**Six-axis heavy payload arm for polishing cells**

**Who needs it and why**
- Makers of brass and steel fittings polish by hand at wheels and belts. The work is heavy and dusty, and hard to staff.
- They want a floor-standing, six-axis jointed arm that carries a part or a heavy tool between loading table, wheel and grinder.

**Performance**
- Payload 210 kg at 2,700 mm, measured from the turning axis to the wrist centre.
- Load centre up to 250 mm in front of the tool flange and 250 mm off its axis.
- Speed: at least 75°/s on the three main axes, 90°/s on the wrist, 160°/s at the flange.
- Stations stand all round the arm; no dead sector.
- Wrist bends at least 110° either way.
- Repeatability ±0.1 mm.

**Fits and supply**
- Tool flange to ISO 9409-1-160-6-M10.
- Anchored within a 1,200 mm square of factory floor.
- At most 1,600 kg with floor fixings and tool lines, for the customers' cranes.
- 400 V three-phase, 24 kW of installed drive power.
- Air at 6 bar and 24 V available at the tool.

**Environment and safety**
- Abrasive dust and splashed coolant: IP65.
- Every axis holds its load when power fails.
- Mechanical end stops on the three main axes, able to arrest the rated load at full speed.

**Service**
- Routine adjustments from outside, without dismantling the arm.
- A fitter can restore each axis's zero with a simple hand tool.

**Business**
- 1,000 a year.
- Works cost at most 38,000 dollars, without the control cabinet.
- The maker is a machine builder. Tooling budget is 250,000 dollars in all, and assembly is by fitters with hand tools and one crane.

**Design reasoning**

**1. What the load asks of each joint**

The payload weighs 210 × 9.81 = 2,060 N. The flange lies 230 mm from the wrist centre, so the load centre is √(480² + 250²) = 541 mm from it. I number the axes A1 (turning) to A6 (flange).

- A4 and A5: 2,060 × 0.541 = 1.11 kN m.
- A6: 2,060 × 0.25 = 0.52 kN m.
- A3, forearm level: 2,060 × (1.101 + 0.541) = 3.4 kN m, plus about 0.9 for the wrist: 4.3 kN m.
- A2, arm stretched: 2,060 × 2.892 = 6.0 kN m, plus about 5.5 for the arm itself: 11.5 kN m.

A2 is the problem. Every kilogram at the wrist also acts on it over 2.35 m.

**2. A serial arm with a counterbalance**

A parallel linkage would keep the elbow motor low, but its rods limit how far the arm folds and add joints that wear in dust. I choose a plain chain: 350 mm from A1 to A2, a 1,250 mm link arm and a 1,100 mm forearm.

Without help, A2 would need a reducer and motor for 11.5 kN m. A hydropneumatic cylinder pulls behind A2 instead. Bore 70 and rod 36 leave 2,830 mm²; at about 113 bar that gives 32 kN, on a lever of 219 mm with the link arm level. This takes off 7.0 kN m and leaves 4.5. The worst pose for A2 is then the link arm about 55° from upright with the forearm level: I estimate 10.2 kN m, less 4.4 from the cylinder, so 5.8. A1, A2 and A3 can then share one motor, and A1 and A2 one reducer, which serves the cost aim.

**3. Drives**

| Axis | Static need, kN m | Rated, kN m | Motor × ratio before losses | Speed |
|---|---|---|---|---|
| A1 | none | 5.5 | 27 N m × 241 = 6.5 | 86°/s |
| A2 | 5.8 | 5.5 | 6.5 | 84°/s |
| A3 | 4.3 | 4.9 | 27 × 221 = 6.0 | 84°/s |
| A4 | 1.11 + wrist | 1.225 | 12 × 161 = 1.9 | 100°/s |
| A5 | 1.11 + wrist | 1.225 | 12 × 141 = 1.7 | 110°/s |
| A6 | 0.52 | 1.225 | 1.7 | 184°/s |

- A1 needs torque only to accelerate. With about 3,700 kg m² at full reach, its 16 kN m peak gives 4.3 rad/s², so full speed takes 0.35 s.
- The fastest motor is A6's: 30.67 × 141 = 4,320 rpm of 4,500.
- Two-stage cycloidal reducers suit the repeatability target, and their own preloaded bearings carry the next link.
- Three 5.5 kW and three 2.5 kW motors make 24 kW. Each has a brake: 60 N m on A1 to A3, 18 N m on A4 to A6.

**4. Wrist motors behind the elbow**

Motors on the wrist would need no shafts. But moving three of 14 kg from 0.5 m behind A3 to 1.1 m ahead adds 42 × 9.81 × 1.6 = 0.66 kN m to A3 and to A2 alike, and A2 has nothing to spare. They stay behind the elbow and drive three concentric shafts through the forearm.

- The middle motor drives the inner shaft directly. The outer two use 1:1 toothed belts.
- A3's pinion must cross the forearm too. The wrist axis therefore lies 55 mm lower, which leaves 55 − 32.5 − 17.5 = 5 mm between pinion and outer tube.
- In the wrist, mitre and spur gears carry A5 and A6 round the bend. They sit before the reducers, so their play is divided by 141: three meshes of 0.32 mm give about 0.03 mm at the flange for A5.

**5. Belts that are tensioned from outside**

At A5's peak a belt pulls 27 N m / 0.0509 m = 530 N. A preload of 300 N a span leaves 35 N on the slack side. Each belt motor bolts to a steel frame that slides ±3 mm in a pocket of the motor plate. Two M5 jack screws in the plate's end draw it outward. To check the tension without taking the A6 motor off, the fitter plucks the belt through an M16 hole in the plate, which an oil plug closes. Its 14 mm core leaves 8.5 mm beside the belt for a hook, which has to reach at most 66 mm in, to the middle of the farther belt. An idler would need another bearing inside the forearm.

**6. Structure**

- **Base, column and link arm:** ductile iron, sand-cast hollow. Weldments need no patterns, but cost cutting, welding and stress relief on 3,000 large pieces a year. Permanent moulds of this size would consume the tooling budget.
- **Link arm:** 11 mm walls. At its waist, about 290 × 220 mm, A2's 16 kN m peak gives some 18 MPa, so stiffness matters more than strength. That favours iron over aluminium.
- **Column:** one hollow casting. The A2 motor lies inside the shoulder drum. A 17 mm wall round the A1 motor carries the A2 web down to the A1 ring, and a 16 mm shelf takes the counterbalance's pull.
- **Forearm and wrist:** A356-T6 aluminium, because their mass acts at the end of the arm.
- **Floor:** four 300 mm plates make a 1,080 mm square. An estimated 49 kN m of tilting in an emergency stop is worst toward a corner: over the 1.103 m between the centres of opposite plates it puts 49 / 1.103 = 44 kN on one plate, or 15 kN on each of its three M20 anchors.

**7. Turning past a full circle**

A fixed stop always costs its own width of travel. A lever on the base tilts 28° either way when the column's lug pushes it, and so allows ±185°. Beyond its buffers stand cast anvils, because A1's peak pushes with 16 / 0.258 = 62 kN. A2 and A3 have 40 mm steel pins that meet buffered blocks.

**8. Cables, air and zero marks**

- Power, data and tool cables enter a box at the rear of the base, roll in a slack loop behind a conical guard, and rise through the column's deck.
- The cables of the A3 to A6 motors climb inside the link arm. No motor cable crosses the wrist.
- Tool lines run outside in a 70 mm conduit, where they can be changed without opening the arm. From the valve block on the forearm a coiled hose goes on to the tool, with a 24 V lead wound beside it.
- Each axis has a spring plunger that finds a conical mark.

**Making**

- Large castings: cored, with 4 mm of stock on machined faces and drafted walls. Holes are drilled in jigs.
- Deck, motor plate, floor plates, flat covers and brackets: laser-cut, and bent where needed. No special dies.
- Drive tubes: S355 precision tube, sawn and ground. Wrist shafts: turned 42CrMo4.
- Gears: 16MnCr5, case-hardened and ground.
- Guide ring: turned acetal.
- Bought: motors, reducers with pinions, bearings, seals, belts, pulleys, accumulators, rod ends, connectors and valves.

**Assembly**

1. Anchor the floor plates, bolt down the base, fit the A1 reducer.
2. Lower the column with its deck, tighten it from inside the well, fit the A1 motor.
3. Offer up the link arm with its A2 reducer, tighten from inside the drum, fit the motor.
4. Build the forearm on the bench: tubes, belts, motor plate, wrist motors. Tension the belts, then plug the holes over them.
5. Join it at the elbow through the cover opening, then fit the A3 motor.
6. Build the wrist aside, slide it onto the three shafts and bolt it on.
7. Pin the counterbalance with the link arm upright. Add lines, fill with oil, set the zeros.

**Check against the brief**

- Reach: met, 350 + 1,250 + 1,101 = 2,701 mm against 2,700.
- Payload: to be tested. With the load centre at its limit, A2's worst pose asks about 5.8 kN m. Holding that still takes at most 5,800 / 241 = 24 N m of the motor's 27, since losses then help. Lifting it goes past the rated 5.5, though only for the length of a move, so A2's heating is to be tested. The other axes stay within their ratings, though A4 and A5 keep only 0.11 kN m for the wrist's own weight. The A6 reducer and tool flange take 9.81 × (11 × 0.16 + 8 × 0.21) = 34 N m of it, and the swivel housing, close to the axis, less.
- Speeds: met in short moves; 84, 100 and 184°/s are the lowest in each group, against 75, 90 and 160. Lifting the full load with A2 at 84°/s takes up to 5.8 × 1.47 = 8.5 kW from a 5.5 kW motor, and A3 up to 4.3 × 1.47 = 6.3 kW, so their heating over a working cycle is to be worked out, then tested.
- All-round working: met, 370° against 360°. Wrist bend: met, ±125° against ±110°.
- Repeatability: to be tested. There are no encoders on the outputs.
- Flange: met, six M10 on a 160 mm circle round a 100 mm bore. Anchored square: met, 1,080 mm of 1,200; the cable plugs stand out behind it.
- Mass: met, about 1,370 kg of 1,600.
- Supply: met, 400 V and 24 kW. Air at the tool: to be tested; a coiled hose brings it there, and must follow the wrist's full turns. 24 V at the tool: to be tested; it would end at the valve block on the forearm, so a lead wound with the coiled hose carries it on to the clamp, and shares that hose's test. Its 3.5 m of 0.5 mm² cores, there and back, lose 2 × 0.0175 × 7 / 0.5 = 0.5 V at 2 A.
- IP65: to be tested, once the junction box's connector plate and the terminal box's lid and back have gaskets, and the forearm's open hand hole has a cover; the model has none of these yet.
- Holding without power: to be tested. If the counterbalance loses pressure, a 45 N m brake would give A2 45 × 241 = 10.8 kN m against 11.5, and rely on reducer friction. The shared main motor therefore has a 60 N m brake, which gives 60 × 241 = 14.5 kN m without friction's help. Of the other axes A5 has least in hand, 18 × 141 = 2.5 kN m against about 1.2. The motor's maker has still to confirm that it fits in the length drawn; the motor may grow longer. The pressure gauge shows the loss.
- End stops: missed. Whether they hold even a drive at its peak, or a run at teaching speed, is to be worked out for the pins, the lever's shoulder screw and the blocks' screws: 62 kN on A1, 16 / 0.256 = 63 kN on A2, 12 / 0.204 = 59 kN on A3. Software limits must prevent a full-speed hit; after one, replace the stop pieces and inspect the castings. Energy absorbers must replace the buffers: A1's has to take at least ½ × 3,700 × 1.50² = 4.2 kJ, which at its 16 kN m peak takes 4.2 / 16 = 0.26 rad, or 15°; the strokes of A2 and A3 are still to be worked out. A1 can spare only 5° either way before a dead sector opens, and A2 none forward without losing reach, so A1's lever and the counterbalance's cylinder must be redrawn to let both axes run on past their present ends.
- Zero setting: met; each axis's plunger sits outside, under a cap slotted for a screwdriver. Outside adjustment: met; the belts' jack screws are outside, and so are the plugged holes through which their tension is checked.
- Works cost: not costed; it must be priced against 38,000 dollars before release. Shared motors and reducers, sand castings and laser-cut plates serve it.
- Tooling: not costed either; the patterns and core boxes for nine castings have to fit the 250,000 dollars.
- Volume and assembly: not shown; the hours for 1,000 a year, with hand tools and one crane, are still to be worked out.

Weak spots still open: the small bearing beside the A5 pulley limits belt tension to 300 N a span, and its life under that pull must be worked out. Heavy places in the castings may hold voids, at the foot of the base's zeroing post, the link arm's elbow ring and the forearm's hose pad; the first castings are sectioned there, and any voids call for chills or coring.

**Still to do**

The model that follows has neither the energy absorbers nor the redrawn lever and cylinder that the end stops need, nor the gaskets and hand-hole cover for IP65, and release waits for them.

design.py (build123d, millimetres) builds the pieces and their assembly, and ends with product, the parts list, where each made piece names the folder of its shop programs. Its other words: bodies: what moves as one, the first standing still; joins: how the copies of a body hold; joints: a tree, each at 0 in the pose drawn; stops: copies that meet at the end of a range; loops: pins that close a linkage; couples: gears, screws, belts and cables; followers: pushed along until they touch; cables: drawn only; order: each copy with the way it comes from, and how far; show: about six seconds of the product at work; stands: false if it is held, hung or bolted down; mounted: what a wall, door or bench holds; pushed: stays until it is moved on; yearly: how many are made in a year; spec: the ratings, loads, sizes and flows of such a product; drives: what moves each axis; tools: tool points with their payload; unit: two parts of one bought reducer or screw; tolerances: datums, sizes and fits that matter, by piece. Part 1 of 4:

FILE: design.py
"""Six-axis heavy-payload arm: 210 kg at 2700 mm, with counterbalance, in-line wrist and a polishing dress pack."""
import math
from bisect import bisect
from contextlib import contextmanager
from functools import cache
from itertools import accumulate
from typing import NamedTuple

from build123d import *


# ------------------------------------------------------------------ axes and pose
# In each link's own frame x is forward, y is left and z is up.
A1_Z, A2_X, A2_Z = 365, 350, 750
LINK_LENGTH, ARM_LENGTH, ARM_DROP, FLANGE_X = 1250, 1100, 55, 230
A2_Y, A3_Y, A4_X, A5_Y, A6_X = 45, -190, 600, 116, 192  # output faces of the reducers
Q1, Q2, Q3, Q4, Q5, Q6 = -112, 8, 15, 90, 58, 0  # from link arm upright, forearm level
TRAVEL = {"A1": (-185, 185), "A2": (-56, 90), "A3": (-209, 65), "A4": (-350, 350), "A5": (-125, 125), "A6": (-350, 350)}

# ------------------------------------------------------------------ shop sizes
# Screws are class 12.9. Set screws, studs and threads that open into an oil room go in with locking sealant; the oil rooms' joint faces get flange sealant.
STOCK = 4  # on cast faces that are machined
EDGE_BREAK = 0.4  # on the rims of cut faces that a hand meets
SLIP, GRIP, BOND, PLAY = 0.04, 0.01, 0.05, 0.1  # off a spigot; on a bearing seat; room for retaining compound; end play at a circlip
PITCH = {3: 0.5, 5: 0.8, 6: 1, 8: 1.25, 10: 1.5, 12: 1.75, 16: 2, 20: 2.5, 24: 3}
CLEAR = {3: 3.4, 5: 5.5, 6: 6.6, 8: 9, 10: 11, 12: 13.5, 16: 17.5, 20: 22, 24: 26}
COARSE = {5: 5.8, 6: 7, 10: 12}  # ISO 273
HEAD = {3: 5.5, 5: 8.5, 6: 10, 8: 13, 10: 16, 12: 18, 16: 24, 20: 30}  # ISO 4762
PORT_R, PORT_APART, PORT_WALL, LANES = 26, 68, 10, {"power": (-32, 28), "tool": (0, 24), "data": (32, 20)}  # a grommet's slot; place and diameter of each cable in it
CIRCLIP = {20: (19, 1.2), 25: (23.9, 1.2), 35: (33, 1.5)}  # DIN 471: groove, thickness


class Reducer(NamedTuple):
    """A two-stage cycloidal reducer. Its output face is z = 0 and it lies below that."""
    name: str
    ratio: int
    rated: int  # N m
    kg: int
    d: float
    height: float
    neck: float  # from the output face to the case's flange
    flange: float
    spigot: float
    spigot_length: float
    tail: float
    case_bolts: tuple  # circle, count, thread
    carrier: float
    carrier_bolts: tuple
    pilot: float
    pocket: float  # depth of the spur stage
    bore: float
    cranks: int
    pinion: float

    @property
    def seat(self):
        return self.neck + self.flange


MAIN = Reducer("Main reducer", 241, 7000, 110, 460, 135, 6, 64, 380, 20, 366, (420, 20, 16), 330, (280, 18, 16), 220, 36, 56, 3, 50)
ELBOW = Reducer("Elbow reducer", 221, 4900, 50, 340, 115, 10, 45, 280, 18, 266, (310, 16, 12), 240, (200, 12, 16), 160, 34, 38, 3, 34)
HAND = Reducer("Wrist reducer", 141, 1225, 11, 220, 62, 12, 20, 184, 12, 172, (202, 16, 8), 160, (130, 12, 10), 110, 22, 28, 2, 24)
ROLL = HAND._replace(name="Hollow reducer", ratio=161, bore=56, cranks=3, pinion=54)


class Motor(NamedTuple):
    """A servo motor. Its mounting face is z = 0, the shaft points down."""
    name: str
    rating: str
    kg: int
    side: float
    length: float
    spigot: float
    circle: float
    thread: int
    shaft: float
    shaft_length: float
    key: float
    stator: float
    rotor: float


BIG = Motor("Main motor", "5.5 kW 27 N m, peak 80 N m, 4000 rpm, with resolver and 24 V brake 60 N m", 26, 192, 236, 180, 215, 12, 32, 58, 10, 160, 100)  # IEC 60072 flange 215
SMALL = Motor("Wrist motor", "2.5 kW 12 N m, peak 36 N m, 4500 rpm, with resolver and 24 V brake 18 N m", 14, 155, 210, 130, 165, 10, 24, 50, 8, 120, 70)  # IEC 60072 flange 165
MOTOR_FLANGE, PLUG_OUT, PLUG_APART, PLUG_LENGTH = 14, 30, 24, 55

# ------------------------------------------------------------------ base
PLATE, PLATE_T, PLATE_AT = 300, 25, 390
FOOT = [(3, 503, 3.2), (44, 498, 3.15), (60, 496, 2.95), (85, 493, 2.4), (104, 491, 2.06), (112, 490, 2)]  # height, half width, fullness
FOOT_BOLT, FOOT_PIN, FOOT_SEAT = (300, 425), 362, 52
FOOT_BOSS_R, FOOT_SOLE = 36, 34  # each foot is cored out between its two bolt bosses, down to its sole
BASE_WALL, FLOOR_Z, POST_R, POST_ANGLE = 14, 112, 520, 154
GUARD_R, GUARD_TOP_R, GUARD_TOP, GUARD_T, GUARD_SCREW_Z = 485, 465, 350, 2, 126
GUARD_SCREWS = (15, 65, 115, 165)
PAWL_X, PAWL_Z, PAWL_ANGLE, A1_LUG_R = 252, 180, 36, 258  # where the cable loop never comes
PAWL_T, PAWL_ARM, PAWL_FINGER, PAWL_HUB, PAWL_TOE, PAWL_TILT = 20, 110, 160, 26, 14, 28
PAWL_BUFFER, ANVIL_GAP = 66, 10  # an arm lies level on its buffer, so far from the pivot, and its toe so far over a cast anvil
SHOULDER_D, SHOULDER, SHOULDER_THREAD, SHOULDER_STUD, SHOULDER_SUNK = 25, 50, 20, 27, 29  # ISO 7379
BOX_L, BOX_W, BOX_H, BOX_WALL, BOX_FLOOR, LID_T = 400, 215, 92, 6, 10, 3
JUNCTION_X, JUNCTION_Z, BOX_PORT_V = -508, 125, -62

# ------------------------------------------------------------------ column
# y; drum radius; x of the neck's front, of its rear and of the tail; inset of the whole outline
COLUMN = [(-250, 200, 110, -110, -400, 26), (-235, 215, 130, -140, -425, 8), (-170, 228, 220, -220, -470, 0), (-60, 246, 310, -275, -495, 0),
          (60, 260, 345, -285, -500, 0), (170, 262, 320, -260, -475, 0), (270, 246, 265, -225, -420, 0), (322, 232, 220, -200, -370, 6), (340, 230, 205, -190, -350, 20)]
COLUMN_WALL, COLUMN_SIDE, MOUTH, WEB, FOOT_D, WELL_R, TUB_TOP, SWEEP_R, STOP_FLAT = 12, 340, 388, 30, 550, 168, 664, 280, 1028
WELL_WALL, WELL_TOP, WELL_SLOPE, WELL_AIM = 16, 445, 37, 66  # the wall round the A1 motor rises toward the drum, and carries its web down to the A1 ring
SHELF_Z, SHELF_T, SHELF_MOUTH = 632, 16, [(-190, -38, 200), (-190, 126, 200)]  # a shelf inside the tail takes the counterbalance's pull
DECK_R, DECK_T, DECK_PORT = 470, PORT_WALL, (-345, 0)
CONDUIT_D, CONDUIT_R, CLAMP_HEIGHT, CLAMP_HOLES = 70, 530, 48, 112
DECK_CLAMPS, DECK_GAUGE = (4, 92, 138), POST_ANGLE
GREY_BOX = (20, 456, 476)

# ------------------------------------------------------------------ link arm
# z; y from and to; half width; corner radius
LINK = [(-70, -410, -120, 170, 95), (20, -432, -85, 196, 95), (140, -448, -80, 198, 88), (260, -456, -155, 180, 65), (390, -460, -208, 168, 50), (600, -458, -222, 155, 45),
        (850, -442, -222, 144, 45), (1060, -402, -208, 156, 45), (1230, -394, -205, 186, 50), (1438, -392, -205, 188, 50)]
LINK_WALL, HEAD_Y, HEAD_WEB, HEAD_PORT, ELBOW_COVER_D = 11, -396, 28, 270, 330
LINK_CLAMPS, LINK_CLAMP_X, LINK_CLAMP_Y = (240, 880), 90, -464
A2_LUG, A2_STOP_R, A3_STOP_R, A3_GAUGE_R, LUG_D, LUG_SUNK, LUG_BOSS, LUG_BOSS_L = -110, 256, 204, 245, 40, 50, 64, 68

# ------------------------------------------------------------------ forearm
# x; z from and to; half width; fullness
FOREARM = [(-362, -380, 270, 106, 4.5), (-290, -380, 258, 110, 4.5), (-150, -362, 205, 118, 4), (0, -322, 182, 122, 3.6), (190, -268, 150, 132, 2.9), (350, -224, 108, 144, 2.2), (474, -205, 95, 150, 2)]
ARM_WALL, NOSE_X, NOSE_D, NOSE_PILOT, REAR_X, A3_MOTOR_Y = 11, 470, 300, 220, -384, 128
MOTOR_PLATE, MOTOR_APART = (220, 664, 16), 220
PULLEY_D, PULLEY_TEETH, PULLEY_W, BELT_W = 100.5, 40, 28, 20  # HTD 8M
A5_BELT_X, A4_BELT_X, BULKHEAD_X = -380, -348, -316
BELT_TRAVEL, BELT_STRETCH = 3, 0.6  # a belt's motor slides so far either way from the nominal centres, and stands so far beyond them when tensioned
FRAME_SIDE, FRAME_CORNER, FRAME_BORE, FRAME_T, FRAME_PLAY, SEAT_PLAY = 148, 15, 110, 10, 0.5, 0.2  # tensioning frame; room round it; room across a sliding spigot
JACK_THREAD, JACK_LENGTH, JACK_APART = 5, 45, 48
TUBES = {"A4": (65, 55, A4_BELT_X, 565), "A5": (45, 35, -395, 672), "A6": (30, 24, -395, 618)}  # outside, bore, from, to

# ------------------------------------------------------------------ wrist
# x; half width; half height; fullness
WRIST = [(-472, 112, 112, 2), (-435, 109, 109, 2), (-390, 108, 101, 2.1), (-340, 122, 97, 2.6), (-280, 141, 97, 3.4), (-210, 146, 99, 4), (-120, 146, 100, 4)]
CROSS_X, CHEEK_IN, CHEEK_FLOOR, CHEEK_Y, COVER_H, COVER_SLOPE = -220, 120, 134, 152, 33, 5
CHEEK = [(0, 0, 110), (CROSS_X, 0, 98)]
POCKET_R, CROTCH_R, SWIVEL_R, SWIVEL_SIDE = 78, 64, 112, -118
BEVEL_M, SPUR_M, SPUR_TEETH, SPUR_W, SPUR_Y, BACKLASH = 4, 2, 55, 14, 153, 0.16
LARGE_MITRE, SMALL_MITRE = (24, 16, 48, 68, 35), (16, 13, 25.5, 40, 20)  # teeth, face, front and back from the apex, bore
CARTRIDGE_D, CARTRIDGE_FLANGE, CARTRIDGE_CIRCLE, BEARING_IN, BEARING_OUT = 110, 150, 130, 72, 144
NECK_FLOOR, SWIVEL_FLOOR = -408, 104
GAUGE_REACH, GAUGE_LONG, GAUGE_T = 65, 115, 8

# ------------------------------------------------------------------ counterbalance
BALANCER_Y, PIVOT, LUG = -320, (-420, 625), (-225, -36)
BORE, BARREL_D, BARREL_FROM, BARREL_TO, ROD_D, ROD_LENGTH, TIE = 70, 85, 94, 410, 36, 379, 38


# ================================================================== drawing aids
X, Y, Z = Vector(1, 0, 0), Vector(0, 1, 0), Vector(0, 0, 1)


def facing(origin, normal, across=None):
    """A work plane that looks along normal."""
    return Plane(origin, x_dir=across or (Y if abs(normal.X) > 0.99 else X), z_dir=normal)


def polar(r, angle):
    return r * math.cos(math.radians(angle)), r * math.sin(math.radians(angle))


def swung(r, angle):
    """x and z of a point that has turned about y from straight up."""
    return polar(r, angle)[::-1]


def circle_of(d, count, first=None):
    return [polar(d / 2, (180 / count if first is None else first) + 360 * k / count) for k in range(count)]


def corners(u, v):
    return [(u, v), (-u, v), (-u, -v), (u, -v)]


def half_section(points, plane=Plane.XY):
    """A sketch to revolve about the plane's normal: (diameter, height) or (diameter, height, corner radius)."""
    with BuildSketch() as sketch:
        with BuildLine():
            Polyline([(p[0] / 2, p[1]) for p in points], close=True)
        make_face()
        for p in points:
            if len(p) > 2:
                fillet(sketch.vertices().sort_by_distance((p[0] / 2, p[1], 0))[0], p[2])
    return Plane(plane.origin, x_dir=plane.x_dir, z_dir=-plane.y_dir) * sketch.face()


def spun(plane, points):
    return Solid.revolve(half_section(points, plane), 360, Axis(plane.origin, plane.z_dir))


def rod(plane, d, z0, z1, d1=None):
    """A cylinder, or a cone that ends at d1, along the plane's normal."""
    return Solid.make_cone(d / 2, d1 / 2, z1 - z0, plane.offset(z0)) if d1 else Solid.make_cylinder(d / 2, z1 - z0, plane.offset(z0))


def block(x0, x1, y0, y1, z0, z1):
    return Solid.make_box(x1 - x0, y1 - y0, z1 - z0, Plane((x0, y0, z0)))


def taut(circles, inset=0):
    """The outline of a band round circles (u, v, r), anticlockwise; it runs inside those with a negative radius."""
    circles = [(Vector(u, v), r - inset) for u, v, r in circles]
    runs = []
    for (a, ra), (b, rb) in zip(circles, circles[1:] + circles[:1]):
        out = (b - a).normalized().rotate(Axis.Z, -math.degrees(math.acos((ra - rb) / (b - a).length)))
        runs.append((a + out * ra, b + out * rb))
    edges = []
    for (p, q), (following, _) in zip(runs, runs[1:] + runs[:1]):
        edges += [Edge.make_line(p, q), Edge.make_tangent_arc(q, q - p, following)]
    return Wire(edges)


def oblong(u, v, r):
    """The corner circles of a rounded rectangle."""
    return [(a, b, r) for a, b in corners(u / 2 - r, v / 2 - r)]


def stack(plane, circles, levels, ruled=True):
    """A solid through one outline at several (height, inset)."""
    return Solid.make_loft([plane.offset(z) * taut(circles, inset) for z, inset in levels], ruled)


def prism(plane, circles, z0, z1):
    return Solid.extrude(Face(plane.offset(z0) * taut(circles)), plane.z_dir * (z1 - z0))


def pad(plane, u, v, depth):
    """A cast mounting pad whose top is the plane."""
    return stack(plane, oblong(u, v, min(u, v) / 4), [(-depth, -depth / 8), (0, 0)])


def section(x, y0, y1, z0, z1, n, slope):
    """The outline across X at x. n: 2 an ellipse, 6 nearly square. Both halves lean in from the parting by slope."""
    y, half, mid, edges = (y0 + y1) / 2, (y1 - y0) / 2, (z0 + z1) / 2, []
    for high in (z1 - mid, z0 - mid):
        lean = slope * abs(high)
        turns = [k * math.pi / 400 for k in range(401)]
        rise = [abs(math.sin(t)) ** (2 / n) if 0 < k < 400 else 0 for k, t in enumerate(turns)]
        fine = [complex(y + (half - lean * r) * math.copysign(abs(math.cos(t)) ** (2 / n), math.cos(t)), mid + high * r) for t, r in zip(turns, rise)]
        run = [0, *accumulate(abs(b - a) for a, b in zip(fine, fine[1:]))]
        spots = [(bisect(run, s := run[-1] * k / 16) - 1, s) for k in range(1, 16)]
        points = [fine[0], *(fine[i] + (fine[i + 1] - fine[i]) * (s - run[i]) / (run[i + 1] - run[i]) for i, s in spots), fine[-1]]
        ways = [Vector(0, -lean, way * high).normalized() * (run[-1] / 16) for way in (1, -1)]
        edges.append(Edge.make_spline([Vector(x, p.real, p.imag) for p in points], ways, parameters=list(range(17)), scale=False))
    return Wire(edges)


def box_section(x, y0, y1, z0, z1, r, slope):
    """The same with flat sides and corners of radius r."""
    inset, mid = r + slope * (z1 - z0) / 2, (z0 + z1) / 2
    return Plane.YZ.offset(x) * taut([(y1 - inset, z1 - r, r), (y0 + inset, z1 - r, r), (y0 + r, mid, r), (y0 + inset, z0 + r, r), (y1 - inset, z0 + r, r), (y1 - r, mid, r)])


def body(rows, at, draft=1.5, count=24, outline=section, ruled=False):
    """A smooth solid along X through rows (x, y0, y1, z0, z1, n), resampled evenly so that it never overshoots them."""
    gaps = [math.hypot(b[0] - a[0], max(abs(v - u) for u, v in zip(a[1:5], b[1:5]))) for a, b in zip(rows, rows[1:])]
    rates = [[(v - u) / h for u, v in zip(a, b)] for a, b, h in zip(rows, rows[1:], gaps)]
    slopes = [rates[0], *([2 * p * q / (p + q) if p * q > 0 else 0 for p, q in zip(a, b)] for a, b in zip(rates, rates[1:])), rates[-1]]
    outlines = []
    for i in range(count):
        s, k = i * sum(gaps) / (count - 1), 0
        while k < len(gaps) - 1 and s > gaps[k]:
            s, k = s - gaps[k], k + 1
        t, h = s / gaps[k], gaps[k]
        row = [(1 + 2 * t) * (1 - t) ** 2 * a + t * (1 - t) ** 2 * h * p + t * t * (3 - 2 * t) * b + t * t * (t - 1) * h * q for a, b, p, q in zip(rows[k], rows[k + 1], slopes[k], slopes[k + 1])]
        outlines.append(at * outline(*row, math.tan(math.radians(draft))))
    return Solid.make_loft(outlines, ruled)


# ================================================================== machined features
class Holes(NamedTuple):
    """Holes that enter a face. kind: drill, ream or tap; a tapped hole has its thread as d."""
    face: Plane
    spots: list
    d: float
    depth: float
    kind: str = "drill"
    through: bool = True

    @property
    def core(self):
        return {"drill": self.d, "ream": self.d - 0.2, "tap": round(self.d - PITCH.get(self.d, 0) + 0.01, 1)}[self.kind]

    @property
    def core_depth(self):
        return self.depth + (0 if self.through else 2 * PITCH[self.d] if self.kind == "tap" else 0)

    @property
    def mouths(self):
        return [Plane(self.face.from_local_coords(spot), x_dir=self.face.x_dir, z_dir=self.face.z_dir) for spot in self.spots]


def clearance(face, spots, thread, depth):
    return Holes(face, spots, CLEAR[thread], depth)


def tapped(face, spots, thread, depth, through=False):
    return Holes(face, spots, thread, depth, "tap", through)


class Cut(NamedTuple):
    """A round milled cut that stands on floor. raw: the opening that is there before; island: a spigot that it leaves; fit: its wall is a seat, to be gauged to IT7."""
    name: str
    floor: Plane
    d: float
    height: float
    raw: float = 0
    island: float = 0
    fit: bool = False
    spots: tuple = ((0, 0),)


CENTRE, LEAD_IN = [(0, 0)], 0.8


def drill(*sets):
    tools = []
    for h in sets:
        lead = 0.4 * (h.kind == "ream")
        tip = [(0, -h.depth)] if h.through else [(h.core, -h.depth), (h.core, -h.core_depth), (0, -h.core_depth - 0.3 * h.core)]
        profile = [(0, 0), (h.d + 2 * lead, 0), (h.d, -lead), (h.d, -h.depth), *tip]
        hole = spun(Plane.XY, list(dict.fromkeys(profile)))
        tools += [hole.moved(mouth.location) for mouth in h.mouths]
    add(tools, mode=Mode.SUBTRACT)


def mill(*cuts):
    for c in cuts:
        outer = [(c.d, 0), (c.d, c.height - LEAD_IN), (c.d + 2 * LEAD_IN, c.height)] if c.fit and not c.island else [(c.d, 0), (c.d, c.height)]
        inner = [(c.island - 2 * LEAD_IN, c.height), (c.island, c.height - LEAD_IN), (c.island, 0)] if c.fit and c.island else [(c.island, c.height), (c.island, 0)]
        tool = spun(Plane.XY, outer + inner)
        add([tool.moved(c.floor.location * Pos(*spot)) for spot in c.spots], mode=Mode.SUBTRACT)


def face_in(part, plane):
    """The part's largest face in a plane."""
    return max((f for f in part.faces().filter_by(plane) if abs(plane.to_local_coords(f.center()).Z) < 0.01), key=lambda f: f.area)


def break_rims(part, *planes):
    for plane in planes:
        chamfer(face_in(part, plane).outer_wire().edges(), EDGE_BREAK)


def dimple(face):
    """The conical mark that a zeroing cartridge's pin finds."""
    return Holes(face.offset(1), CENTRE, 8, 2, through=False)


def port_outline(more=0):
    return [(way * PORT_APART / 2, 0, PORT_R + more) for way in (1, -1)]


def cored_port(face):
    """A grommet's slot in a cast wall, with room behind it for the lip."""
    return [prism(face, port_outline(), -PORT_WALL - 1, 40), stack(face, port_outline(5), [(-40, -8), (-PORT_WALL, 0)])]


def case_seat(r, face):
    """Face and register for a reducer's case."""
    return [Cut("reducer face", face, r.d + 18, STOCK + 1, raw=r.tail), Cut("reducer seat", face.offset(-r.spigot_length - 2), r.spigot, r.spigot_length + 2, raw=r.tail + 2, fit=True)]


def case_threads(r, face):
    d, count, m = r.case_bolts
    return tapped(face, circle_of(d, count), m, {16: 27, 12: 26, 8: 18}[m])


def case_room(r, face):
    """The cored oil chamber behind a reducer, with its print."""
    return rod(face, r.tail + 3, r.seat - r.height - 5, STOCK + 30, r.tail + 7)


def carrier_seat(r, face, d, raw):
    """Face and pilot for a reducer's carrier."""
    return [Cut("pilot end", face.offset(6), r.pilot + 14, STOCK + 1, raw=raw), Cut("carrier face", face, d, 6, island=r.pilot - SLIP, fit=True)]


def carrier_holes(r, face, grip):
    d, count, m = r.carrier_bolts
    return clearance(face, circle_of(d, count), m, grip)


def motor_seat(motor, face, d, depth):
    return [Cut("motor face", face, d, STOCK + 1, raw=motor.spigot - 12), Cut("motor seat", face.offset(-depth), motor.spigot, depth, raw=motor.spigot - 2 * STOCK, fit=True)]


def steps(start, *lands, edge=0.5, bore=False):
    """A turned contour through lands (diameter, end), rising in z, with its outside corners chamfered."""
    way, points, z = -1 if bore else 1, [], start
    for k, (d, end) in enumerate(lands):
        low, high = (not 0 <= j < len(lands) or way * (d - lands[j][0]) > 2 * edge + 0.2 for j in (k - 1, k + 1))
        points += [(d - 2 * way * edge, z), (d, z + edge)] if low else [(d, z)]
        points += [(d, end - edge), (d - 2 * way * edge, end)] if high else [(d, end)]
        z = end
    return points


class Turned(NamedTuple):
    """Contours of a round piece, and its outside grooves (root diameter, from, width)."""
    outside: list
    inside: list = ()
    grooves: list = ()


def turn(t):
    inside = t.inside or [(0, t.outside[0][1]), (0, t.outside[-1][1])]
    revolve(half_section([*t.outside, *inside[::-1]]), Axis.Z)
    for d, z, width in t.grooves:
        revolve(half_section([(d, z), (d + 14, z), (d + 14, z + width), (d, z + width)]), Axis.Z, mode=Mode.SUBTRACT)


def clip_groove(shaft, z, way):
    """The groove of a circlip that holds a face at z, and lies on the side way of it."""
    d, t = CIRCLIP[shaft]
    return d, z if way > 0 else z - t - PLAY, t + PLAY


class Keyseat(NamedTuple):
    """A round-ended slot along z, cut from the +x side down to floor."""
    middle: float
    length: float
    width: float
    floor: float


KEY_W, KEY_L = 6, 14  # DIN 6885 A 6 x 6


def keyseat(shaft, middle):
    return Keyseat(middle, KEY_L, KEY_W, shaft / 2 - 3.5)


def slot(*seats):
    for s in seats:
        reach = (s.length - s.width) / 2
        add(prism(facing((s.floor, 0, s.middle), X, Z), [(reach, 0, s.width / 2), (-reach, 0, s.width / 2)], 0, 12), mode=Mode.SUBTRACT)


def keyway(bore, z0, z1, width=KEY_W, rise=2.8):
    add(block(0, bore / 2 + rise, -width / 2, width / 2, z0, z1), mode=Mode.SUBTRACT)


# ================================================================== base
A1_FACE = facing((0, 0, A1_Z), Z)
BASE_SEAT, BASE_UNDER = A1_FACE.offset(-MAIN.seat), facing((0, 0, 0), -Z)
JUNCTION = facing((JUNCTION_X, 0, JUNCTION_Z), -X, -Y)
BOX_SCREWS = [(u, v) for u in (-140, 140) for v in (-84, -42)]
FOOT_BOLTS = corners(*FOOT_BOLT) + corners(*FOOT_BOLT[::-1])
GUARD_LEAN = math.degrees(math.atan2(GUARD_R - GUARD_TOP_R, GUARD_TOP - FLOOR_Z))
BOX_PORT, BOX_EARTH = Pos(0, BOX_PORT_V), (100, -42)
BASE_PORT = [(-405, 30, 48), (-392, -92, 48)]


def guard_radius(z):
    return GUARD_R - (z - FLOOR_Z) * math.tan(math.radians(GUARD_LEAN))


def on_guard(angle):
    """The guard's outer skin at a screw."""
    return Plane(Rot(0, 0, angle) * Pos(guard_radius(GUARD_SCREW_Z), 0, GUARD_SCREW_Z) * Rot(0, 90 - GUARD_LEAN, 0))


GUARD_SEATS = [on_guard(half + a) for half in (0, 180) for a in GUARD_SCREWS]
STOP_L, STOP_NOSE, STOP_W, STOP_H, BUFFER_D, BUFFER_H, BUFFER_UP = 88, 33, 40, 45, 40, 20, 24
PAWL_POST, PAWL_SOLE = Rot(0, 0, PAWL_ANGLE) * Pos(PAWL_X, 0, 0), PAWL_Z - PAWL_HUB
PAWL_SEAT = Plane(PAWL_POST * facing((0, 0, PAWL_Z), X).location)
A1_BUFFERS = tapped(Plane(PAWL_POST * Pos(PAWL_T / 2, 0, PAWL_SOLE - BUFFER_H)), [(0, PAWL_BUFFER), (0, -PAWL_BUFFER)], 10, 16)
ANVILS = [Plane(PAWL_POST * Pos(PAWL_T / 2, way * PAWL_ARM, PAWL_SOLE - ANVIL_GAP)) for way in (1, -1)]
BASE_CUTS = [
    Cut("feet", BASE_UNDER, 260, STOCK + 1, spots=corners(FOOT_PIN, FOOT_PIN)),
    *case_seat(MAIN, BASE_SEAT),
    Cut("bolt seats", facing((0, 0, FOOT_SEAT), Z), 47, 3, spots=FOOT_BOLTS),
]
BASE_DRAIN = tapped(facing((0, -246, 230), -Y), CENTRE, 16, 14)  # behind the half of the guard that comes off first
BASE_OILWAY = Holes(BASE_DRAIN.face, CENTRE, 8, 63)
BASE_HOLES = [
    case_threads(MAIN, BASE_SEAT),
    clearance(facing((0, 0, FOOT_SEAT), Z), FOOT_BOLTS, 24, FOOT_SEAT),
    Holes(BASE_UNDER, corners(FOOT_PIN, FOOT_PIN)[1::2], 20, 22, "ream", False),
    tapped(JUNCTION, [*BOX_SCREWS, BOX_EARTH], 6, 12), dimple(Plane((*polar(POST_R, POST_ANGLE), GUARD_TOP))),
    *[tapped(seat.offset(-GUARD_T), CENTRE, 6, 12) for seat in GUARD_SEATS],
    BASE_DRAIN, Holes(PAWL_SEAT, CENTRE, SHOULDER_D, SHOULDER_SUNK, "ream", False), tapped(PAWL_SEAT.offset(-SHOULDER_SUNK), CENTRE, SHOULDER_THREAD, SHOULDER_STUD + 5), A1_BUFFERS,
]
UPRIGHT = Plane((0, 0, 0), x_dir=Z, z_dir=-X)


@cache
def base_skin():
    lip, top = 2 * (GUARD_T + 0.15), BASE_SEAT.origin.Z + STOCK
    with BuildPart() as skin:
        add(body([(z, -w, w, -w, w, n) for z, w, n in FOOT], UPRIGHT, draft=0, count=12))
        revolve(half_section([(0, 100), (2 * guard_radius(100) - lip, 100), (2 * guard_radius(140) - lip, 140), (924, 140, 4), (921, FLOOR_Z + 2, 4), (488, FLOOR_Z + 2, 25), (472, top), (0, top)]), Axis.Z)
        for k in range(4):
            add(stack(Plane.XY.rotated((0, 0, 90 * k)), [(*FOOT_BOLT, 28), (*FOOT_BOLT[::-1], 28)], [(-STOCK, 1), (8, 0)]))
        add([stack(facing((*spot, 0), Z, Vector(spot)), [(0, 0, 26), (50, 0, 32)], [(FOOT_SEAT + 2, 0), (FLOOR_Z + 1, -2)]) for spot in FOOT_BOLTS], mode=Mode.SUBTRACT)
        add(stack(Plane((JUNCTION_X + 25, 0, 0)), oblong(50, 340, 12), [(5, 0), (104, 0)]))
        add(spun(Plane((*polar(POST_R - 4, POST_ANGLE), 0)), [(0, 5), (62, 5), (48, GUARD_TOP, 6), (0, GUARD_TOP)]))  # zeroing post
        add(stack(Plane(PAWL_POST * Pos(-15, 0, 0)), oblong(30, 56, 5), [(100, -3), (PAWL_Z - 24, 0), (PAWL_Z + 28, 0)]))
        add(stack(Plane((0, BASE_DRAIN.face.origin.Y + 15, 0)), oblong(40, 30, 5), [(100, -3), (216, 0), (244, 0), (250, 1)]))
        for way, anvil in zip((1, -1), ANVILS):  # a buffer's boss and its anvil
            add(stack(Plane(PAWL_POST), [(PAWL_T / 2, way * PAWL_BUFFER, 22), (PAWL_T / 2, way * PAWL_ARM, 12)], [(100, -2), (PAWL_SOLE - BUFFER_H, 0)]))
            add(rod(anvil, 44, -44, 0, 36))
    return skin.part


@cache
def base_rooms():
    with BuildPart() as under:
        add(Solid.make_loft([Plane.XY.offset(z) * taut(oblong(2 * w, 2 * w, r)) for z, w, r in ((-50, 482, 350), (3, 486, 350), (42, 481, 342), (72, 477, 420), (FLOOR_Z - BASE_WALL + 2, 470, 468))], ruled=True))
        revolve(half_section([(0, 90), (540, 90), (540, 101), (452, 101, 30), (440, 209, 25), (0, 209)]), Axis.Z)
        with Locations((0, 0, 30)), PolarLocations(370, 8, 22.5):
            Box(340, 12, 190, align=(Align.CENTER, Align.CENTER, Align.MIN), mode=Mode.SUBTRACT)  # ribs
        for k in range(4):
            add(stack(Plane.XY.rotated((0, 0, 90 * k)), [(*FOOT_BOLT, FOOT_BOSS_R), (*FOOT_BOLT[::-1], FOOT_BOSS_R)], [(-60, 1), (FOOT_SOLE, -1)]), mode=Mode.SUBTRACT)
        add([rod(Plane((*spot, 0)), 2 * FOOT_BOSS_R, FOOT_SOLE - 1, 110, 2 * FOOT_BOSS_R + 18) for spot in FOOT_BOLTS], mode=Mode.SUBTRACT)
        add(stack(Plane(PAWL_POST * Pos(-48, 0, 0)), oblong(56, 48, 12), [(PAWL_Z - 22, 1), (215, -1)]), mode=Mode.SUBTRACT)  # takes the shoulder screw's thread
        add(stack(Plane.XY, BASE_PORT, [(60, 0), (150, 2)]))
        add(prism(Plane(JUNCTION.location * BOX_PORT), port_outline(5), -70, 20))
    return [under.part, case_room(MAIN, BASE_SEAT)]


def make_base():
    with BuildPart() as base:
        add(base_skin())
        add(base_rooms(), mode=Mode.SUBTRACT)
        mill(*BASE_CUTS)
        drill(*BASE_HOLES)
        drill(BASE_OILWAY)
    return base.part


# ================================================================== rotating column
SIDE = facing((0, 0, 0), -Y)  # u is x, v is z, heights run toward -y
A2_FACE = facing((A2_X, A2_Y, A2_Z), Y)
COLUMN_UNDER, DRUM_BACK = facing((0, 0, A1_Z), -Z), facing(A2_FACE.origin, -Y)
A1_MOTOR, A2_MOTOR, MOTOR_BOSS = A1_FACE.offset(WEB), A2_FACE.offset(WEB), 304
PIVOT_SEAT = facing((PIVOT[0], BALANCER_Y + 20, PIVOT[1]), -Y)
DECK_SCREWS, A1_LUG_SEAT = circle_of(516, 8), facing((*polar(-A1_LUG_R, PAWL_ANGLE), A1_Z), -Z)
A1_FILL, A1_OILWAY = tapped(A1_MOTOR, [(0, -108)], 16, 13), Holes(COLUMN_UNDER.offset(6), [(0, 104.5)], 6, 20)
STOP_SCREWS, STOP_THREAD, STOP_BOSS = [(-27, 0), (3, 0)], 16, 44
GAUGE_SCREWS = [(0, -9), (0, 9)]
DISTRIBUTOR_SCREWS = [(0, -70), (0, 70)]


def stop_seats(face, radius, ends):
    """Seats of two stop blocks on a face that looks toward -y; their buffers stand 2 mm off a lug at the two end angles.

    A block's axis touches the lug's circle STOP_NOSE behind its buffer."""
    back = math.degrees(math.asin((STOP_NOSE + BUFFER_H + 2 + LUG_D / 2) / radius))
    seats = []
    for end, way in zip(ends, (-1, 1)):
        (x, z), (dx, dz) = swung(radius, end + way * back), swung(1, end + way * (back - 90))
        seats.append(facing(face.origin + (x, 0, z) + Vector(dx, 0, dz) * (STOP_NOSE - STOP_L / 2), -Y, Vector(dx, 0, dz)))
    return seats


def stop_threads(seat):
    return tapped(seat, STOP_SCREWS, STOP_THREAD, 29)


def stop_boss(seat, r=STOP_W / 2):
    """The metal round a stop block's threads, behind its pad."""
    return stack(seat, [(u, v, r) for u, v in STOP_SCREWS], [(-STOP_BOSS, 2), (3, -4)])


A2_STOPS = stop_seats(DRUM_BACK, A2_STOP_R, [A2_LUG + q for q in TRAVEL["A2"]])
A2_MARK = 27
A2_GAUGE = Plane(Pos(A2_X, A2_Y + 32, A2_Z) * Rot(0, A2_MARK, 0) * Pos(0, 0, MAIN.d / 2 + 47) * Rot(0, 0, -90))
BRACKET_SEAT, BRACKET_SCREWS = facing((GREY_BOX[0], COLUMN_SIDE, 428), Y), [(-120, 0), (0, 0), (120, 0)]


def lug_socket(face):
    return Holes(face, CENTRE, LUG_D, LUG_SUNK, "ream", False)


def pin_seat(face):
    return [Cut("pin face", face, 58, STOCK + 1), Cut("pin seat", face.offset(-36), 40, 36, fit=True)]


COLUMN_CUTS = [
    *carrier_seat(MAIN, COLUMN_UNDER, FOOT_D + 22, BIG.spigot - 12), *motor_seat(BIG, A1_MOTOR, MOTOR_BOSS + 4, 12),
    *carrier_seat(MAIN, DRUM_BACK, MAIN.carrier + 20, BIG.spigot - 12), *motor_seat(BIG, A2_MOTOR, MOTOR_BOSS + 4, 12),
    *pin_seat(PIVOT_SEAT),
]
COLUMN_HOLES = [
    *[h for face in (A1_MOTOR, A2_MOTOR) for h in (carrier_holes(MAIN, face, WEB), tapped(face, circle_of(BIG.circle, 4), BIG.thread, 19))],
    tapped(COLUMN_UNDER, DECK_SCREWS, 8, 12), lug_socket(A1_LUG_SEAT), A1_FILL, tapped(PIVOT_SEAT.offset(-36), CENTRE, 12, 22),
    *[stop_threads(seat) for seat in A2_STOPS],
    tapped(A2_GAUGE, GAUGE_SCREWS, 6, 10), tapped(BRACKET_SEAT, BRACKET_SCREWS, 8, 14, True),
]


def column_outline(y, drum, front, rear, tail, inset, wall=0):
    circles = [(A2_X, A2_Z, drum), (-215, 1010, -290), (tail + 80, 620, 80), (rear + 50, 432, 60), (front - 30, 422, 50)]
    return SIDE.offset(-y) * taut(circles, inset + wall)


@cache
def column_skin():
    with BuildPart() as skin:
        add(Solid.make_loft([column_outline(*row) for row in COLUMN]))
        add(rod(DRUM_BACK, 2 * SWEEP_R, 0, 320, 2 * SWEEP_R + 24), mode=Mode.SUBTRACT)  # the link arm's hub turns here
        add(block(230, 700, -300, A2_Y - 1, 448, A2_Z), mode=Mode.SUBTRACT)
        add(stack(SIDE, [(400, 1300, 60), (-560, 1300, 60), (-560, TUB_TOP + 64, 60), (400, TUB_TOP + 30, 60)], [(-A2_Y, 0), (280, -12)]), mode=Mode.SUBTRACT)
        add(spun(A1_FACE, [(0, -6 - STOCK), (MAIN.pilot + 8, -6 - STOCK), (MAIN.pilot + 8, -STOCK), (FOOT_D, -STOCK), (FOOT_D, 20, 6), (0, 20)]))
        add(spun(DRUM_BACK, [(0, -5), (MAIN.carrier + 10, -5), (MAIN.carrier + 10, STOCK), (MAIN.pilot + 8, STOCK), (MAIN.pilot + 8, 6 + STOCK), (0, 6 + STOCK)]))
        add(spun(PIVOT_SEAT, [(0, -104), (116, -104, 8), (100, -8, 14), (52, -8), (50, STOCK), (0, STOCK)]))
        add([pad(seat.offset(0.5), STOP_L + 10, STOP_W + 10, STOP_BOSS) for seat in A2_STOPS])
        add([prism(seat, oblong(STOP_L + 14, STOP_W + 14, 14), 0, 2) for seat in A2_STOPS], mode=Mode.SUBTRACT)
        add(pad(A2_GAUGE, 30, 36, 26))
        add(spun(A1_LUG_SEAT, [(0, -LUG_BOSS_L), (LUG_BOSS, -LUG_BOSS_L, 6), (LUG_BOSS, -8), (52, 0), (52, STOCK - 1), (0, STOCK - 1)]))
        add(block(0, 700, 0, 400, STOP_FLAT, 1100), mode=Mode.SUBTRACT)  # it lies on this flat of the upper stop's pad to be milled
    return skin.part


@cache
def column_rooms():
    rows = [(COLUMN[0][0] + COLUMN_WALL, *COLUMN[0][1:5], 14), *COLUMN[2:-2], (COLUMN_SIDE - 14, *COLUMN[-2][1:5], 10)]
    with BuildPart() as room:
        add(Solid.make_loft([column_outline(*row, COLUMN_WALL + 2) for row in rows]))
        add(block(60, 700, A2_Y - 1, A2_Y + WEB - 6, 380, 1100), mode=Mode.SUBTRACT)  # the web that carries A2
        add(spun(A2_FACE, [(0, 2), (508, 2), (512, 125), (482, 225), (446, 290), (0, 290)]), mode=Mode.SUBTRACT)
        add(spun(A2_FACE, [(0, WEB - 6), (488, WEB - 6, 16), (492, 125, 600), (460, 225, 200), (424, 279, 8), (0, 279)]) - rod(A1_FACE, 2 * WELL_R + 22, 0, 700))  # the drum
        well_wall, slope = rod(A1_FACE, 2 * (WELL_R + WELL_WALL), 0, 260), Plane(Pos(0, 0, WELL_TOP) * Rot(0, 0, WELL_AIM) * Rot(0, -WELL_SLOPE, 0))
        add([well_wall - rod(slope, 900, 0, 400), well_wall & block(0, 200, A2_Y + 1, 128, 400, 700)], mode=Mode.SUBTRACT)
        add(block(-600, SHELF_MOUTH[0][0], -300, 400, SHELF_Z, SHELF_Z + SHELF_T) - prism(Plane.XY, SHELF_MOUTH, SHELF_Z, TUB_TOP), mode=Mode.SUBTRACT)
        add(rod(facing((0, 128, 604), X), 76, 40, 260))  # way for the A2 cables
        add(block(-300, 62, A2_Y - 1, A2_Y + 14, TUB_TOP - 30, 1100), mode=Mode.SUBTRACT)
        add(rod(A2_FACE, MOTOR_BOSS + 8, 0, WEB + STOCK, MOTOR_BOSS), mode=Mode.SUBTRACT)
        add(rod(DRUM_BACK, 2 * SWEEP_R - 30, -2, 16), mode=Mode.SUBTRACT)
        add(block(-600, 700, -300, A2_Y, TUB_TOP + 40, 1100), mode=Mode.SUBTRACT)
        add([stop_boss(seat) for seat in A2_STOPS], mode=Mode.SUBTRACT)
        add([spun(PIVOT_SEAT, [(92, -112), (132, -112, 10), (116, 0), (0, 0), (0, -68), (84, -68, 14)]), rod(A1_LUG_SEAT, LUG_BOSS - 2, 1 - LUG_BOSS_L, 0, LUG_BOSS + 6)], mode=Mode.SUBTRACT)
        add(prism(Plane.XY, [(0, 0, WELL_R), (-250, -10, 140)], TUB_TOP - 34, 1060))  # the tub's mouth
        add(rod(A1_FACE, 2 * WELL_R - 2, WEB - 4, 300))
        add(rod(A1_FACE, MOTOR_BOSS + 8, 0, WEB + STOCK, MOTOR_BOSS), mode=Mode.SUBTRACT)
        add([rod(face, BIG.spigot - 2 * STOCK, -50, 60) for face in (A1_FACE, A2_FACE)])
        add(spun(facing((A2_X, COLUMN_SIDE, A2_Z), Y), [(0, -40), (MOUTH, -40), (MOUTH, 1, 10), (MOUTH + 24, 1), (MOUTH + 20, 50), (0, 50)]))
        add(rod(Plane((*DECK_PORT, 0)), 110, 400, 640))
        add(prism(facing((0, 0, 436), X), [(-45, 0, 30), (-105, 0, 30)], 170, 430))  # the harness leaves here
    return [room.part]


def make_column():
    with BuildPart() as column:
        add(column_skin())
        add(column_rooms(), mode=Mode.SUBTRACT)
        mill(*COLUMN_CUTS)
        drill(*COLUMN_HOLES)
        drill(A1_OILWAY)
    return column.part


# ================================================================== link arm
LINK_SEAT, A3_FACE = facing((0, A2_Y - MAIN.seat, 0), Y), facing((0, A3_Y, LINK_LENGTH), -Y)
HEAD_IN, HEAD_FLOOR, HEAD_OUT = facing(A3_FACE.origin, Y), A3_FACE.offset(HEAD_WEB), facing((0, HEAD_Y, LINK_LENGTH), -Y)
LUG_SEAT = facing((LUG[0], BALANCER_Y + 20, LUG[1]), -Y)
LINK_CLAMP_SEATS = [facing((LINK_CLAMP_X, LINK_CLAMP_Y, z), -Y) for z in LINK_CLAMPS]
CLAMP_SCREWS, ELBOW_COVER_SCREWS = [(-CLAMP_HOLES / 2, 0), (CLAMP_HOLES / 2, 0)], circle_of(302, 8)
A3_GAUGE = facing((-A3_GAUGE_R, A3_Y - 42, LINK_LENGTH), -Y)
LINK_INLET, LINK_OUTLET, LINK_EARTH = facing((85, -320, LINK[0][0]), -Z, Y), facing((-155, -318, 960), -X), Rot(0, 0, -30) * Pos(0, -106)
LINK_PLUGS = [tapped(Plane(Pos(0, -78, 0) * Rot(0, angle, 0) * Pos(0, 0, 238)), CENTRE, 16, 14) for angle in (180, -54)]
LINK_CUTS = [
    Cut("reducer face", LINK_SEAT, MAIN.d + 14, STOCK + 1, raw=MAIN.tail), case_seat(MAIN, LINK_SEAT)[1],
    *carrier_seat(ELBOW, HEAD_IN, ELBOW.carrier + 30, 120),
    Cut("cover face", HEAD_OUT, ELBOW_COVER_D + 20, STOCK + 1, raw=HEAD_PORT - 4), Cut("screw face", HEAD_FLOOR, 240, STOCK + 1, raw=156),
    Cut("outer ear", LUG_SEAT.offset(46), 60, 36, fit=True), *pin_seat(LUG_SEAT),
]
A2_LUG_SEAT = Plane(Rot(0, A2_LUG, 0) * facing((0, LINK_SEAT.origin.Y - 2, A2_STOP_R), Y).location)
A3_LUG_SEAT = facing((0, -203, LINK_LENGTH - A3_STOP_R), Y)
LINK_HOLES = [
    case_threads(MAIN, LINK_SEAT), carrier_holes(ELBOW, HEAD_FLOOR, HEAD_WEB), tapped(HEAD_OUT, ELBOW_COVER_SCREWS, 6, 11),
    tapped(LUG_SEAT.offset(-36), CENTRE, 12, 22), *[tapped(seat, CLAMP_SCREWS, 8, 12) for seat in LINK_CLAMP_SEATS],
    tapped(A3_GAUGE, CENTRE, 16, 14, True), lug_socket(A2_LUG_SEAT), lug_socket(A3_LUG_SEAT),
    *LINK_PLUGS, tapped(Plane(HEAD_FLOOR.location * LINK_EARTH), CENTRE, 6, 13), dimple(Plane(Rot(0, A2_MARK, 0) * Pos(0, A2_GAUGE.origin.Y - GAUGE_LONG, 235.4))),
]
LINK_OILWAYS = [Holes(plug.face, CENTRE, 8, 58) for plug in LINK_PLUGS]


def link_beam(wall=0):
    rows = [(z, y0 + wall, y1 - wall * (1.2 if z < 400 else 1), wall - w, w - wall, r - wall) for z, y0, y1, w, r in LINK]
    rows[0] = (rows[0][0] + wall, *rows[0][1:])
    _, y0, y1, _, r, corner = rows.pop()
    rows += [(LINK_LENGTH + r * math.sqrt(1 - f * f), y0, y1, -r * f, r * f, corner * f) for f in (1, 0.99, 0.97, 0.93, 0.87, 0.8, 0.7, 0.6, 0.5, 0.4, 0.28, 0.15)]
    return body(rows, UPRIGHT, count=30, outline=box_section, ruled=wall > 0)


@cache
def link_skin():
    with BuildPart() as skin:
        add(link_beam())
        add(spun(LINK_SEAT, [(0, STOCK), (470, STOCK), (474, -80, 60), (330, -215, 40), (0, -225)]))  # hub
        add(spun(HEAD_IN, [(0, -30), (340, -30), (ELBOW.carrier + 24, -6), (ELBOW.carrier + 14, STOCK), (ELBOW.pilot + 8, STOCK), (ELBOW.pilot + 8, 6 + STOCK), (0, 6 + STOCK)]))
        add(spun(HEAD_OUT, [(0, -34), (ELBOW_COVER_D + 26, -34), (ELBOW_COVER_D + 12, -2), (ELBOW_COVER_D, STOCK), (0, STOCK)]))  # the cover face runs out on a cast bevel
        add(stack(SIDE, [(*LUG, 54), (-110, -10, 50), (-140, 110, 40)], [(222, 10), (232, 0), (372, 0), (380, 8)]))  # ears for the counterbalance
        add([stack(seat, [(CLAMP_HOLES / 2, 0, 20), (-LINK_CLAMP_X, 0, 24)], [(-56, -7), (0, 0)]) for seat in LINK_CLAMP_SEATS])
        add(prism(A3_GAUGE, [(0, 0, 18), (80, 0, 36)], -14, 0))
        add([prism(A2_LUG_SEAT, [(0, 0, 25), (80, 46, 8), (-80, 46, 8)], -LUG_BOSS_L, 0), rod(A3_LUG_SEAT, LUG_BOSS + 8, -12, 0, LUG_BOSS)])
        add(stack(LINK_OUTLET, port_outline(11), [(-24, -10), (0, 0)]))
        add([rod(plug.face, 44, -14, 0, 34) for plug in LINK_PLUGS])
    return skin.part


@cache
def link_rooms():
    with BuildPart() as room:
        add(link_beam(LINK_WALL))
        add(spun(LINK_SEAT, [(0, -84), (436, -84), (314, -203, 30), (0, -212)]))
        add(rod(LINK_SEAT, 480, -85, 0), mode=Mode.SUBTRACT)
        add(spun(HEAD_IN, [(0, 0), (300, 0), (300, -HEAD_WEB + 1), (236, -HEAD_WEB + 1), (232, -HEAD_WEB - STOCK), (166, -HEAD_WEB - STOCK), (160, -HEAD_WEB + 1), (0, -HEAD_WEB + 1)]), mode=Mode.SUBTRACT)
        add([rod(HEAD_OUT, 350, -22, 0), rod(LUG_SEAT, 84, -76, 90), rod(A3_LUG_SEAT, LUG_BOSS, -LUG_BOSS_L, 0)], mode=Mode.SUBTRACT)
        add(stack(A3_LUG_SEAT, oblong(340, 12, 4), [(-56, 0), (0, -1)]), mode=Mode.SUBTRACT)  # a rib ties the stop lug's boss to both sides
        add(rod(HEAD_OUT, HEAD_PORT, -40, 50))
        for way in (*cored_port(LINK_INLET), *cored_port(LINK_OUTLET)):
            add(way)
        add(rod(facing((0, -222, 685), Y), 32, -30, 30))  # core support
    with BuildPart() as fork:
        add(prism(SIDE, [(LUG[0], LUG[1], 58), (LUG[0] - 40, LUG[1] + 150, 40), (LUG[0] - 70, LUG[1] - 60, 30), (LUG[0] + 50, LUG[1] - 90, 44)], -BALANCER_Y - 28, -BALANCER_Y + 28))
        add(rod(LUG_SEAT, 52, -10, STOCK, 50), mode=Mode.SUBTRACT)
    return [room.part, case_room(MAIN, LINK_SEAT), fork.part, rod(HEAD_IN, 124, -8, 40, 130)]


def make_link_arm():
    with BuildPart() as link:
        add(link_skin())
        for room in link_rooms():
            add(room, mode=Mode.SUBTRACT)
        mill(*LINK_CUTS)
        drill(*LINK_HOLES)
        drill(*LINK_OILWAYS)
    return link.part


# ================================================================== forearm
ALONG_ARM = Plane((0, 0, 0), x_dir=X, z_dir=-Y)
ARM_SEAT, A3_MOTOR = facing((0, A3_Y + ELBOW.seat, 0), -Y), facing((0, A3_MOTOR_Y, 0), Y)
NOSE, REAR, BULKHEAD = facing((NOSE_X, 0, -ARM_DROP), X), facing((REAR_X, 0, -ARM_DROP), -X), facing((BULKHEAD_X, 0, -ARM_DROP), -X)
A3_STOPS = stop_seats(ARM_SEAT.offset(1), A3_STOP_R, [180 - q for q in TRAVEL["A3"][::-1]])
A3_PADS = [seat.shift_origin(seat.origin - Vector(seat.origin.X, 0, seat.origin.Z) * (8 / A3_STOP_R)) for seat in A3_STOPS]  # they lean on the reducer's ring
A3_SEAL = ARM_SEAT.offset(-73)
NOSE_SCREWS = circle_of(272, 20)
PLATE_SCREWS = [(u, v) for u in (-96, 96) for v in (-240, -110, 0, 110, 240)] + [(0, 318), (0, -318)]
PLATE_PINS = [(96, 175), (-96, -60)]
ARM_PINS = Holes(REAR, PLATE_PINS, 8, 12, "ream", False)
ARM_WINDOW, ARM_POST = (330, -75), facing((-A3_GAUGE_R, A3_Y + 6, 0), -Y)
RING_SEAT, VALVE_SEAT, ARM_DISTRIBUTOR = facing((400, 0, 112), Z), facing((170, 20, 186), Z), facing((-70, 10, 212), Z, Y)
MANIFOLD_SEAT = facing((275, 132, -212), Y)
RING_FOOT_SCREWS, VALVE_SCREWS, MANIFOLD_SCREWS = corners(20, 25), corners(110, 30), [(-40, 0), (40, 0)]

ARM_PLUGS = [tapped(Plane(Pos(0, -92, 186)), CENTRE, 16, 14)]
ARM_OILWAYS = [Holes(plug.face, CENTRE, 8, 56) for plug in ARM_PLUGS]
ARM_CUTS = [
    *case_seat(ELBOW, ARM_SEAT), Cut("seal seat", A3_SEAL, 52, 8, fit=True), Cut("shaft way", A3_SEAL.offset(-9), 40, 9),
    *motor_seat(BIG, A3_MOTOR, 290, 34),
    Cut("nose face", NOSE, NOSE_D + 14, STOCK + 1, raw=NOSE_PILOT - 12), Cut("nose seat", NOSE.offset(-10), NOSE_PILOT, 10, raw=NOSE_PILOT - 8, fit=True),
    Cut("rear face", REAR, 700, STOCK + 1, raw=160), Cut("bearing seat", BULKHEAD.offset(-18), 100 + BOND, 18, raw=88, fit=True),
]
ARM_HOLES = [
    case_threads(ELBOW, ARM_SEAT), tapped(A3_MOTOR, circle_of(BIG.circle, 4), BIG.thread, 24), tapped(NOSE, NOSE_SCREWS, 10, 23),
    tapped(REAR, PLATE_SCREWS, 8, 16), ARM_PINS, *[stop_threads(seat) for seat in A3_STOPS],
    tapped(RING_SEAT, RING_FOOT_SCREWS, 8, 16), tapped(VALVE_SEAT, VALVE_SCREWS, 6, 12), tapped(ARM_DISTRIBUTOR, DISTRIBUTOR_SCREWS, 6, 12),
    tapped(MANIFOLD_SEAT, MANIFOLD_SCREWS, 8, 16), *ARM_PLUGS, dimple(ARM_POST),
]


def arm_shell(wall=0):
    return body([(x, z0 + wall, z1 - wall, wall - w, w - wall, n) for x, z0, z1, w, n in FOREARM], ALONG_ARM, draft=1)


@cache
def arm_skin():
    with BuildPart() as skin:
        add(arm_shell())
        add(stack(REAR, oblong(*MOTOR_PLATE[:2], 70), [(-50, 12), (-26, 0), (STOCK, 0)]))
        add(spun(ARM_SEAT, [(0, STOCK), (350, STOCK), (356, -60, 80), (340, -125), (0, -125)]))
        add(stack(A3_MOTOR, oblong(208, 208, 30), [(-50, -14), (STOCK, 0)]))
        add([pad(seat, STOP_L + 6, STOP_W + 24, 70) for seat in A3_PADS])
        add(rod(ARM_POST, 44, -76, 0, 26))  # zeroing post
        add([pad(RING_SEAT, 70, 80, 30), pad(VALVE_SEAT, 250, 90, 60), pad(ARM_DISTRIBUTOR, 70, 170, 32), pad(MANIFOLD_SEAT, 110, 36, 50)])
        add([rod(plug.face, 44, -24, 0, 34) for plug in ARM_PLUGS])
    return skin.part


@cache
def arm_rooms():
    with BuildPart() as room:
        add(arm_shell(ARM_WALL))
        add([block(-400, REAR_X + 27, -200, 200, -500, 400), block(NOSE_X - 34, 500, -200, 200, -300, 200)], mode=Mode.SUBTRACT)  # end flanges
        add(block(BULKHEAD_X, BULKHEAD_X + 24, -200, 200, -ARM_DROP - 72, -ARM_DROP + 72), mode=Mode.SUBTRACT)
        add(spun(ARM_SEAT, [(0, 0), (346, 0), (346, -38), (300, -44), (294, -81, 14), (0, -81)]), mode=Mode.SUBTRACT)
        add([rod(A3_MOTOR, 250, -33, 10), pad(RING_SEAT, 64, 74, 28), *[stop_boss(seat, 28) for seat in A3_PADS]], mode=Mode.SUBTRACT)
        add(prism(REAR, oblong(164, 608, 56), -40, 50))
        add([rod(NOSE, NOSE_PILOT - 8, -50, 50), rod(BULKHEAD, 88, -30, 5), rod(A3_MOTOR, BIG.spigot - 2 * STOCK, -50, 40)])
        add(stack(facing((ARM_WINDOW[0], 0, ARM_WINDOW[1]), Y), [(0, 22, 44), (0, -22, 44)], [(100, 0), (128, 0), (150, -14), (185, -12)]))  # hand hole
    return [room.part, case_room(ELBOW, ARM_SEAT)]


def make_forearm():
    with BuildPart() as arm:
        add(arm_skin())
        add(arm_rooms(), mode=Mode.SUBTRACT)
        mill(*ARM_CUTS)
        break_rims(arm, A3_MOTOR, REAR)
        drill(*ARM_HOLES)
        drill(*ARM_OILWAYS)
    return arm.part


# ================================================================== wrist castings
INPUT_LENGTH, INPUT_FLANGE, INPUT_WEB = A4_X - NOSE_X, 20, 25
INPUT_BACK, INPUT_FRONT, INPUT_FLOOR = facing((0, 0, 0), -Z), facing((0, 0, INPUT_LENGTH), Z), facing((0, 0, INPUT_LENGTH - INPUT_WEB), -Z)
A4_MARK = -18
A4_GAUGE = Plane(Rot(0, 0, A4_MARK) * facing((HAND.d / 2 + 15, 0, INPUT_LENGTH - 43), X, Z).location)
INPUT_CUTS = [
    Cut("pilot end", INPUT_BACK.offset(8), NOSE_PILOT + 14, STOCK + 1, raw=190), Cut("flange face", INPUT_BACK, NOSE_D + 10, 8, island=NOSE_PILOT - SLIP, fit=True),
    Cut("screw face", INPUT_FLOOR, 160, STOCK + 1, raw=62), Cut("bearing seat", INPUT_FLOOR.offset(-26), 80 - 2 * GRIP, 26, raw=64, fit=True),
    *carrier_seat(HAND, INPUT_FRONT, 190, 62), Cut("screw seats", facing((0, 0, INPUT_FLANGE), Z), 20, 6, spots=NOSE_SCREWS),
]
INPUT_HOLES = [Holes(INPUT_BACK, NOSE_SCREWS, COARSE[10], INPUT_FLANGE), carrier_holes(HAND, INPUT_FRONT, INPUT_WEB)]


@cache
def input_skin():
    end = INPUT_LENGTH
    with BuildPart() as skin:
        revolve(half_section([(0, -8 - STOCK), (NOSE_PILOT + 7, -8 - STOCK), (NOSE_PILOT + 8, -STOCK), (NOSE_D, -STOCK), (NOSE_D - 2, INPUT_FLANGE + 2, 3), (248, INPUT_FLANGE + 2, 3), (238, end - 4, 16),
                              (176, end - 4), (172, end + STOCK), (HAND.pilot + 9, end + STOCK), (HAND.pilot + 8, end + 6 + STOCK), (0, end + 6 + STOCK)]), Axis.Z)
        add(stack(facing(A4_GAUGE.offset(-8).origin, Z, A4_GAUGE.z_dir), oblong(16, 32, 2), [(-70, -0.8), (-13, 0), (13, 0)]))
    return skin.part


@cache
def input_rooms():
    floor = INPUT_LENGTH - INPUT_WEB
    return [spun(Plane.XY, [(0, -50), (194, -50), (198, -STOCK), (198, 10), (222, 34, 20), (214, floor + 4, 12), (158, floor + 4), (154, floor - STOCK), (66, floor - STOCK), (66, 140), (63, 170), (0, 170)])]


def make_input_housing():
    with BuildPart() as housing:
        add(input_skin())
        add(input_rooms(), mode=Mode.SUBTRACT)
        mill(*INPUT_CUTS)
        drill(*INPUT_HOLES, A4_GAUGE_HOLES)
    return housing.part


WRIST_SEAT, NECK_SEAT = facing((A4_X - ARM_LENGTH + HAND.seat, 0, 0), -X), facing((NECK_FLOOR, 0, 0), -X)
CHEEK_RIM = {side: facing((0, side * CHEEK_Y, 0), Y * side) for side in (1, -1)}
CHEEK_BED = {side: facing((0, side * CHEEK_FLOOR, 0), Y * side) for side in (1, -1)}
CARTRIDGE_SCREWS = circle_of(CARTRIDGE_CIRCLE, 6)
CROSS_SCREWS = [(CROSS_X + u, v) for u, v in CARTRIDGE_SCREWS]
COVER_SCREWS = [polar(100, a) for a in (-90, -30, 30, 90)] + [(CROSS_X / 2, v) for v in (-94, 94)] + [(CROSS_X + polar(88, a)[0], polar(88, a)[1]) for a in (90, 150, 210, 270)]
GEAR_POCKET = [(0, 0, POCKET_R), (CROSS_X, 0, POCKET_R)]
A5_GAUGE = facing((132, -SWIVEL_R - 23, 0), -Y)
A4_DIMPLE = dimple(Plane(Pos(NOSE_X + A4_GAUGE.origin.Z + GAUGE_LONG - ARM_LENGTH, 0, 0) * Rot(A4_MARK - 90, 0, 0) * Pos(0, 0, 109)))
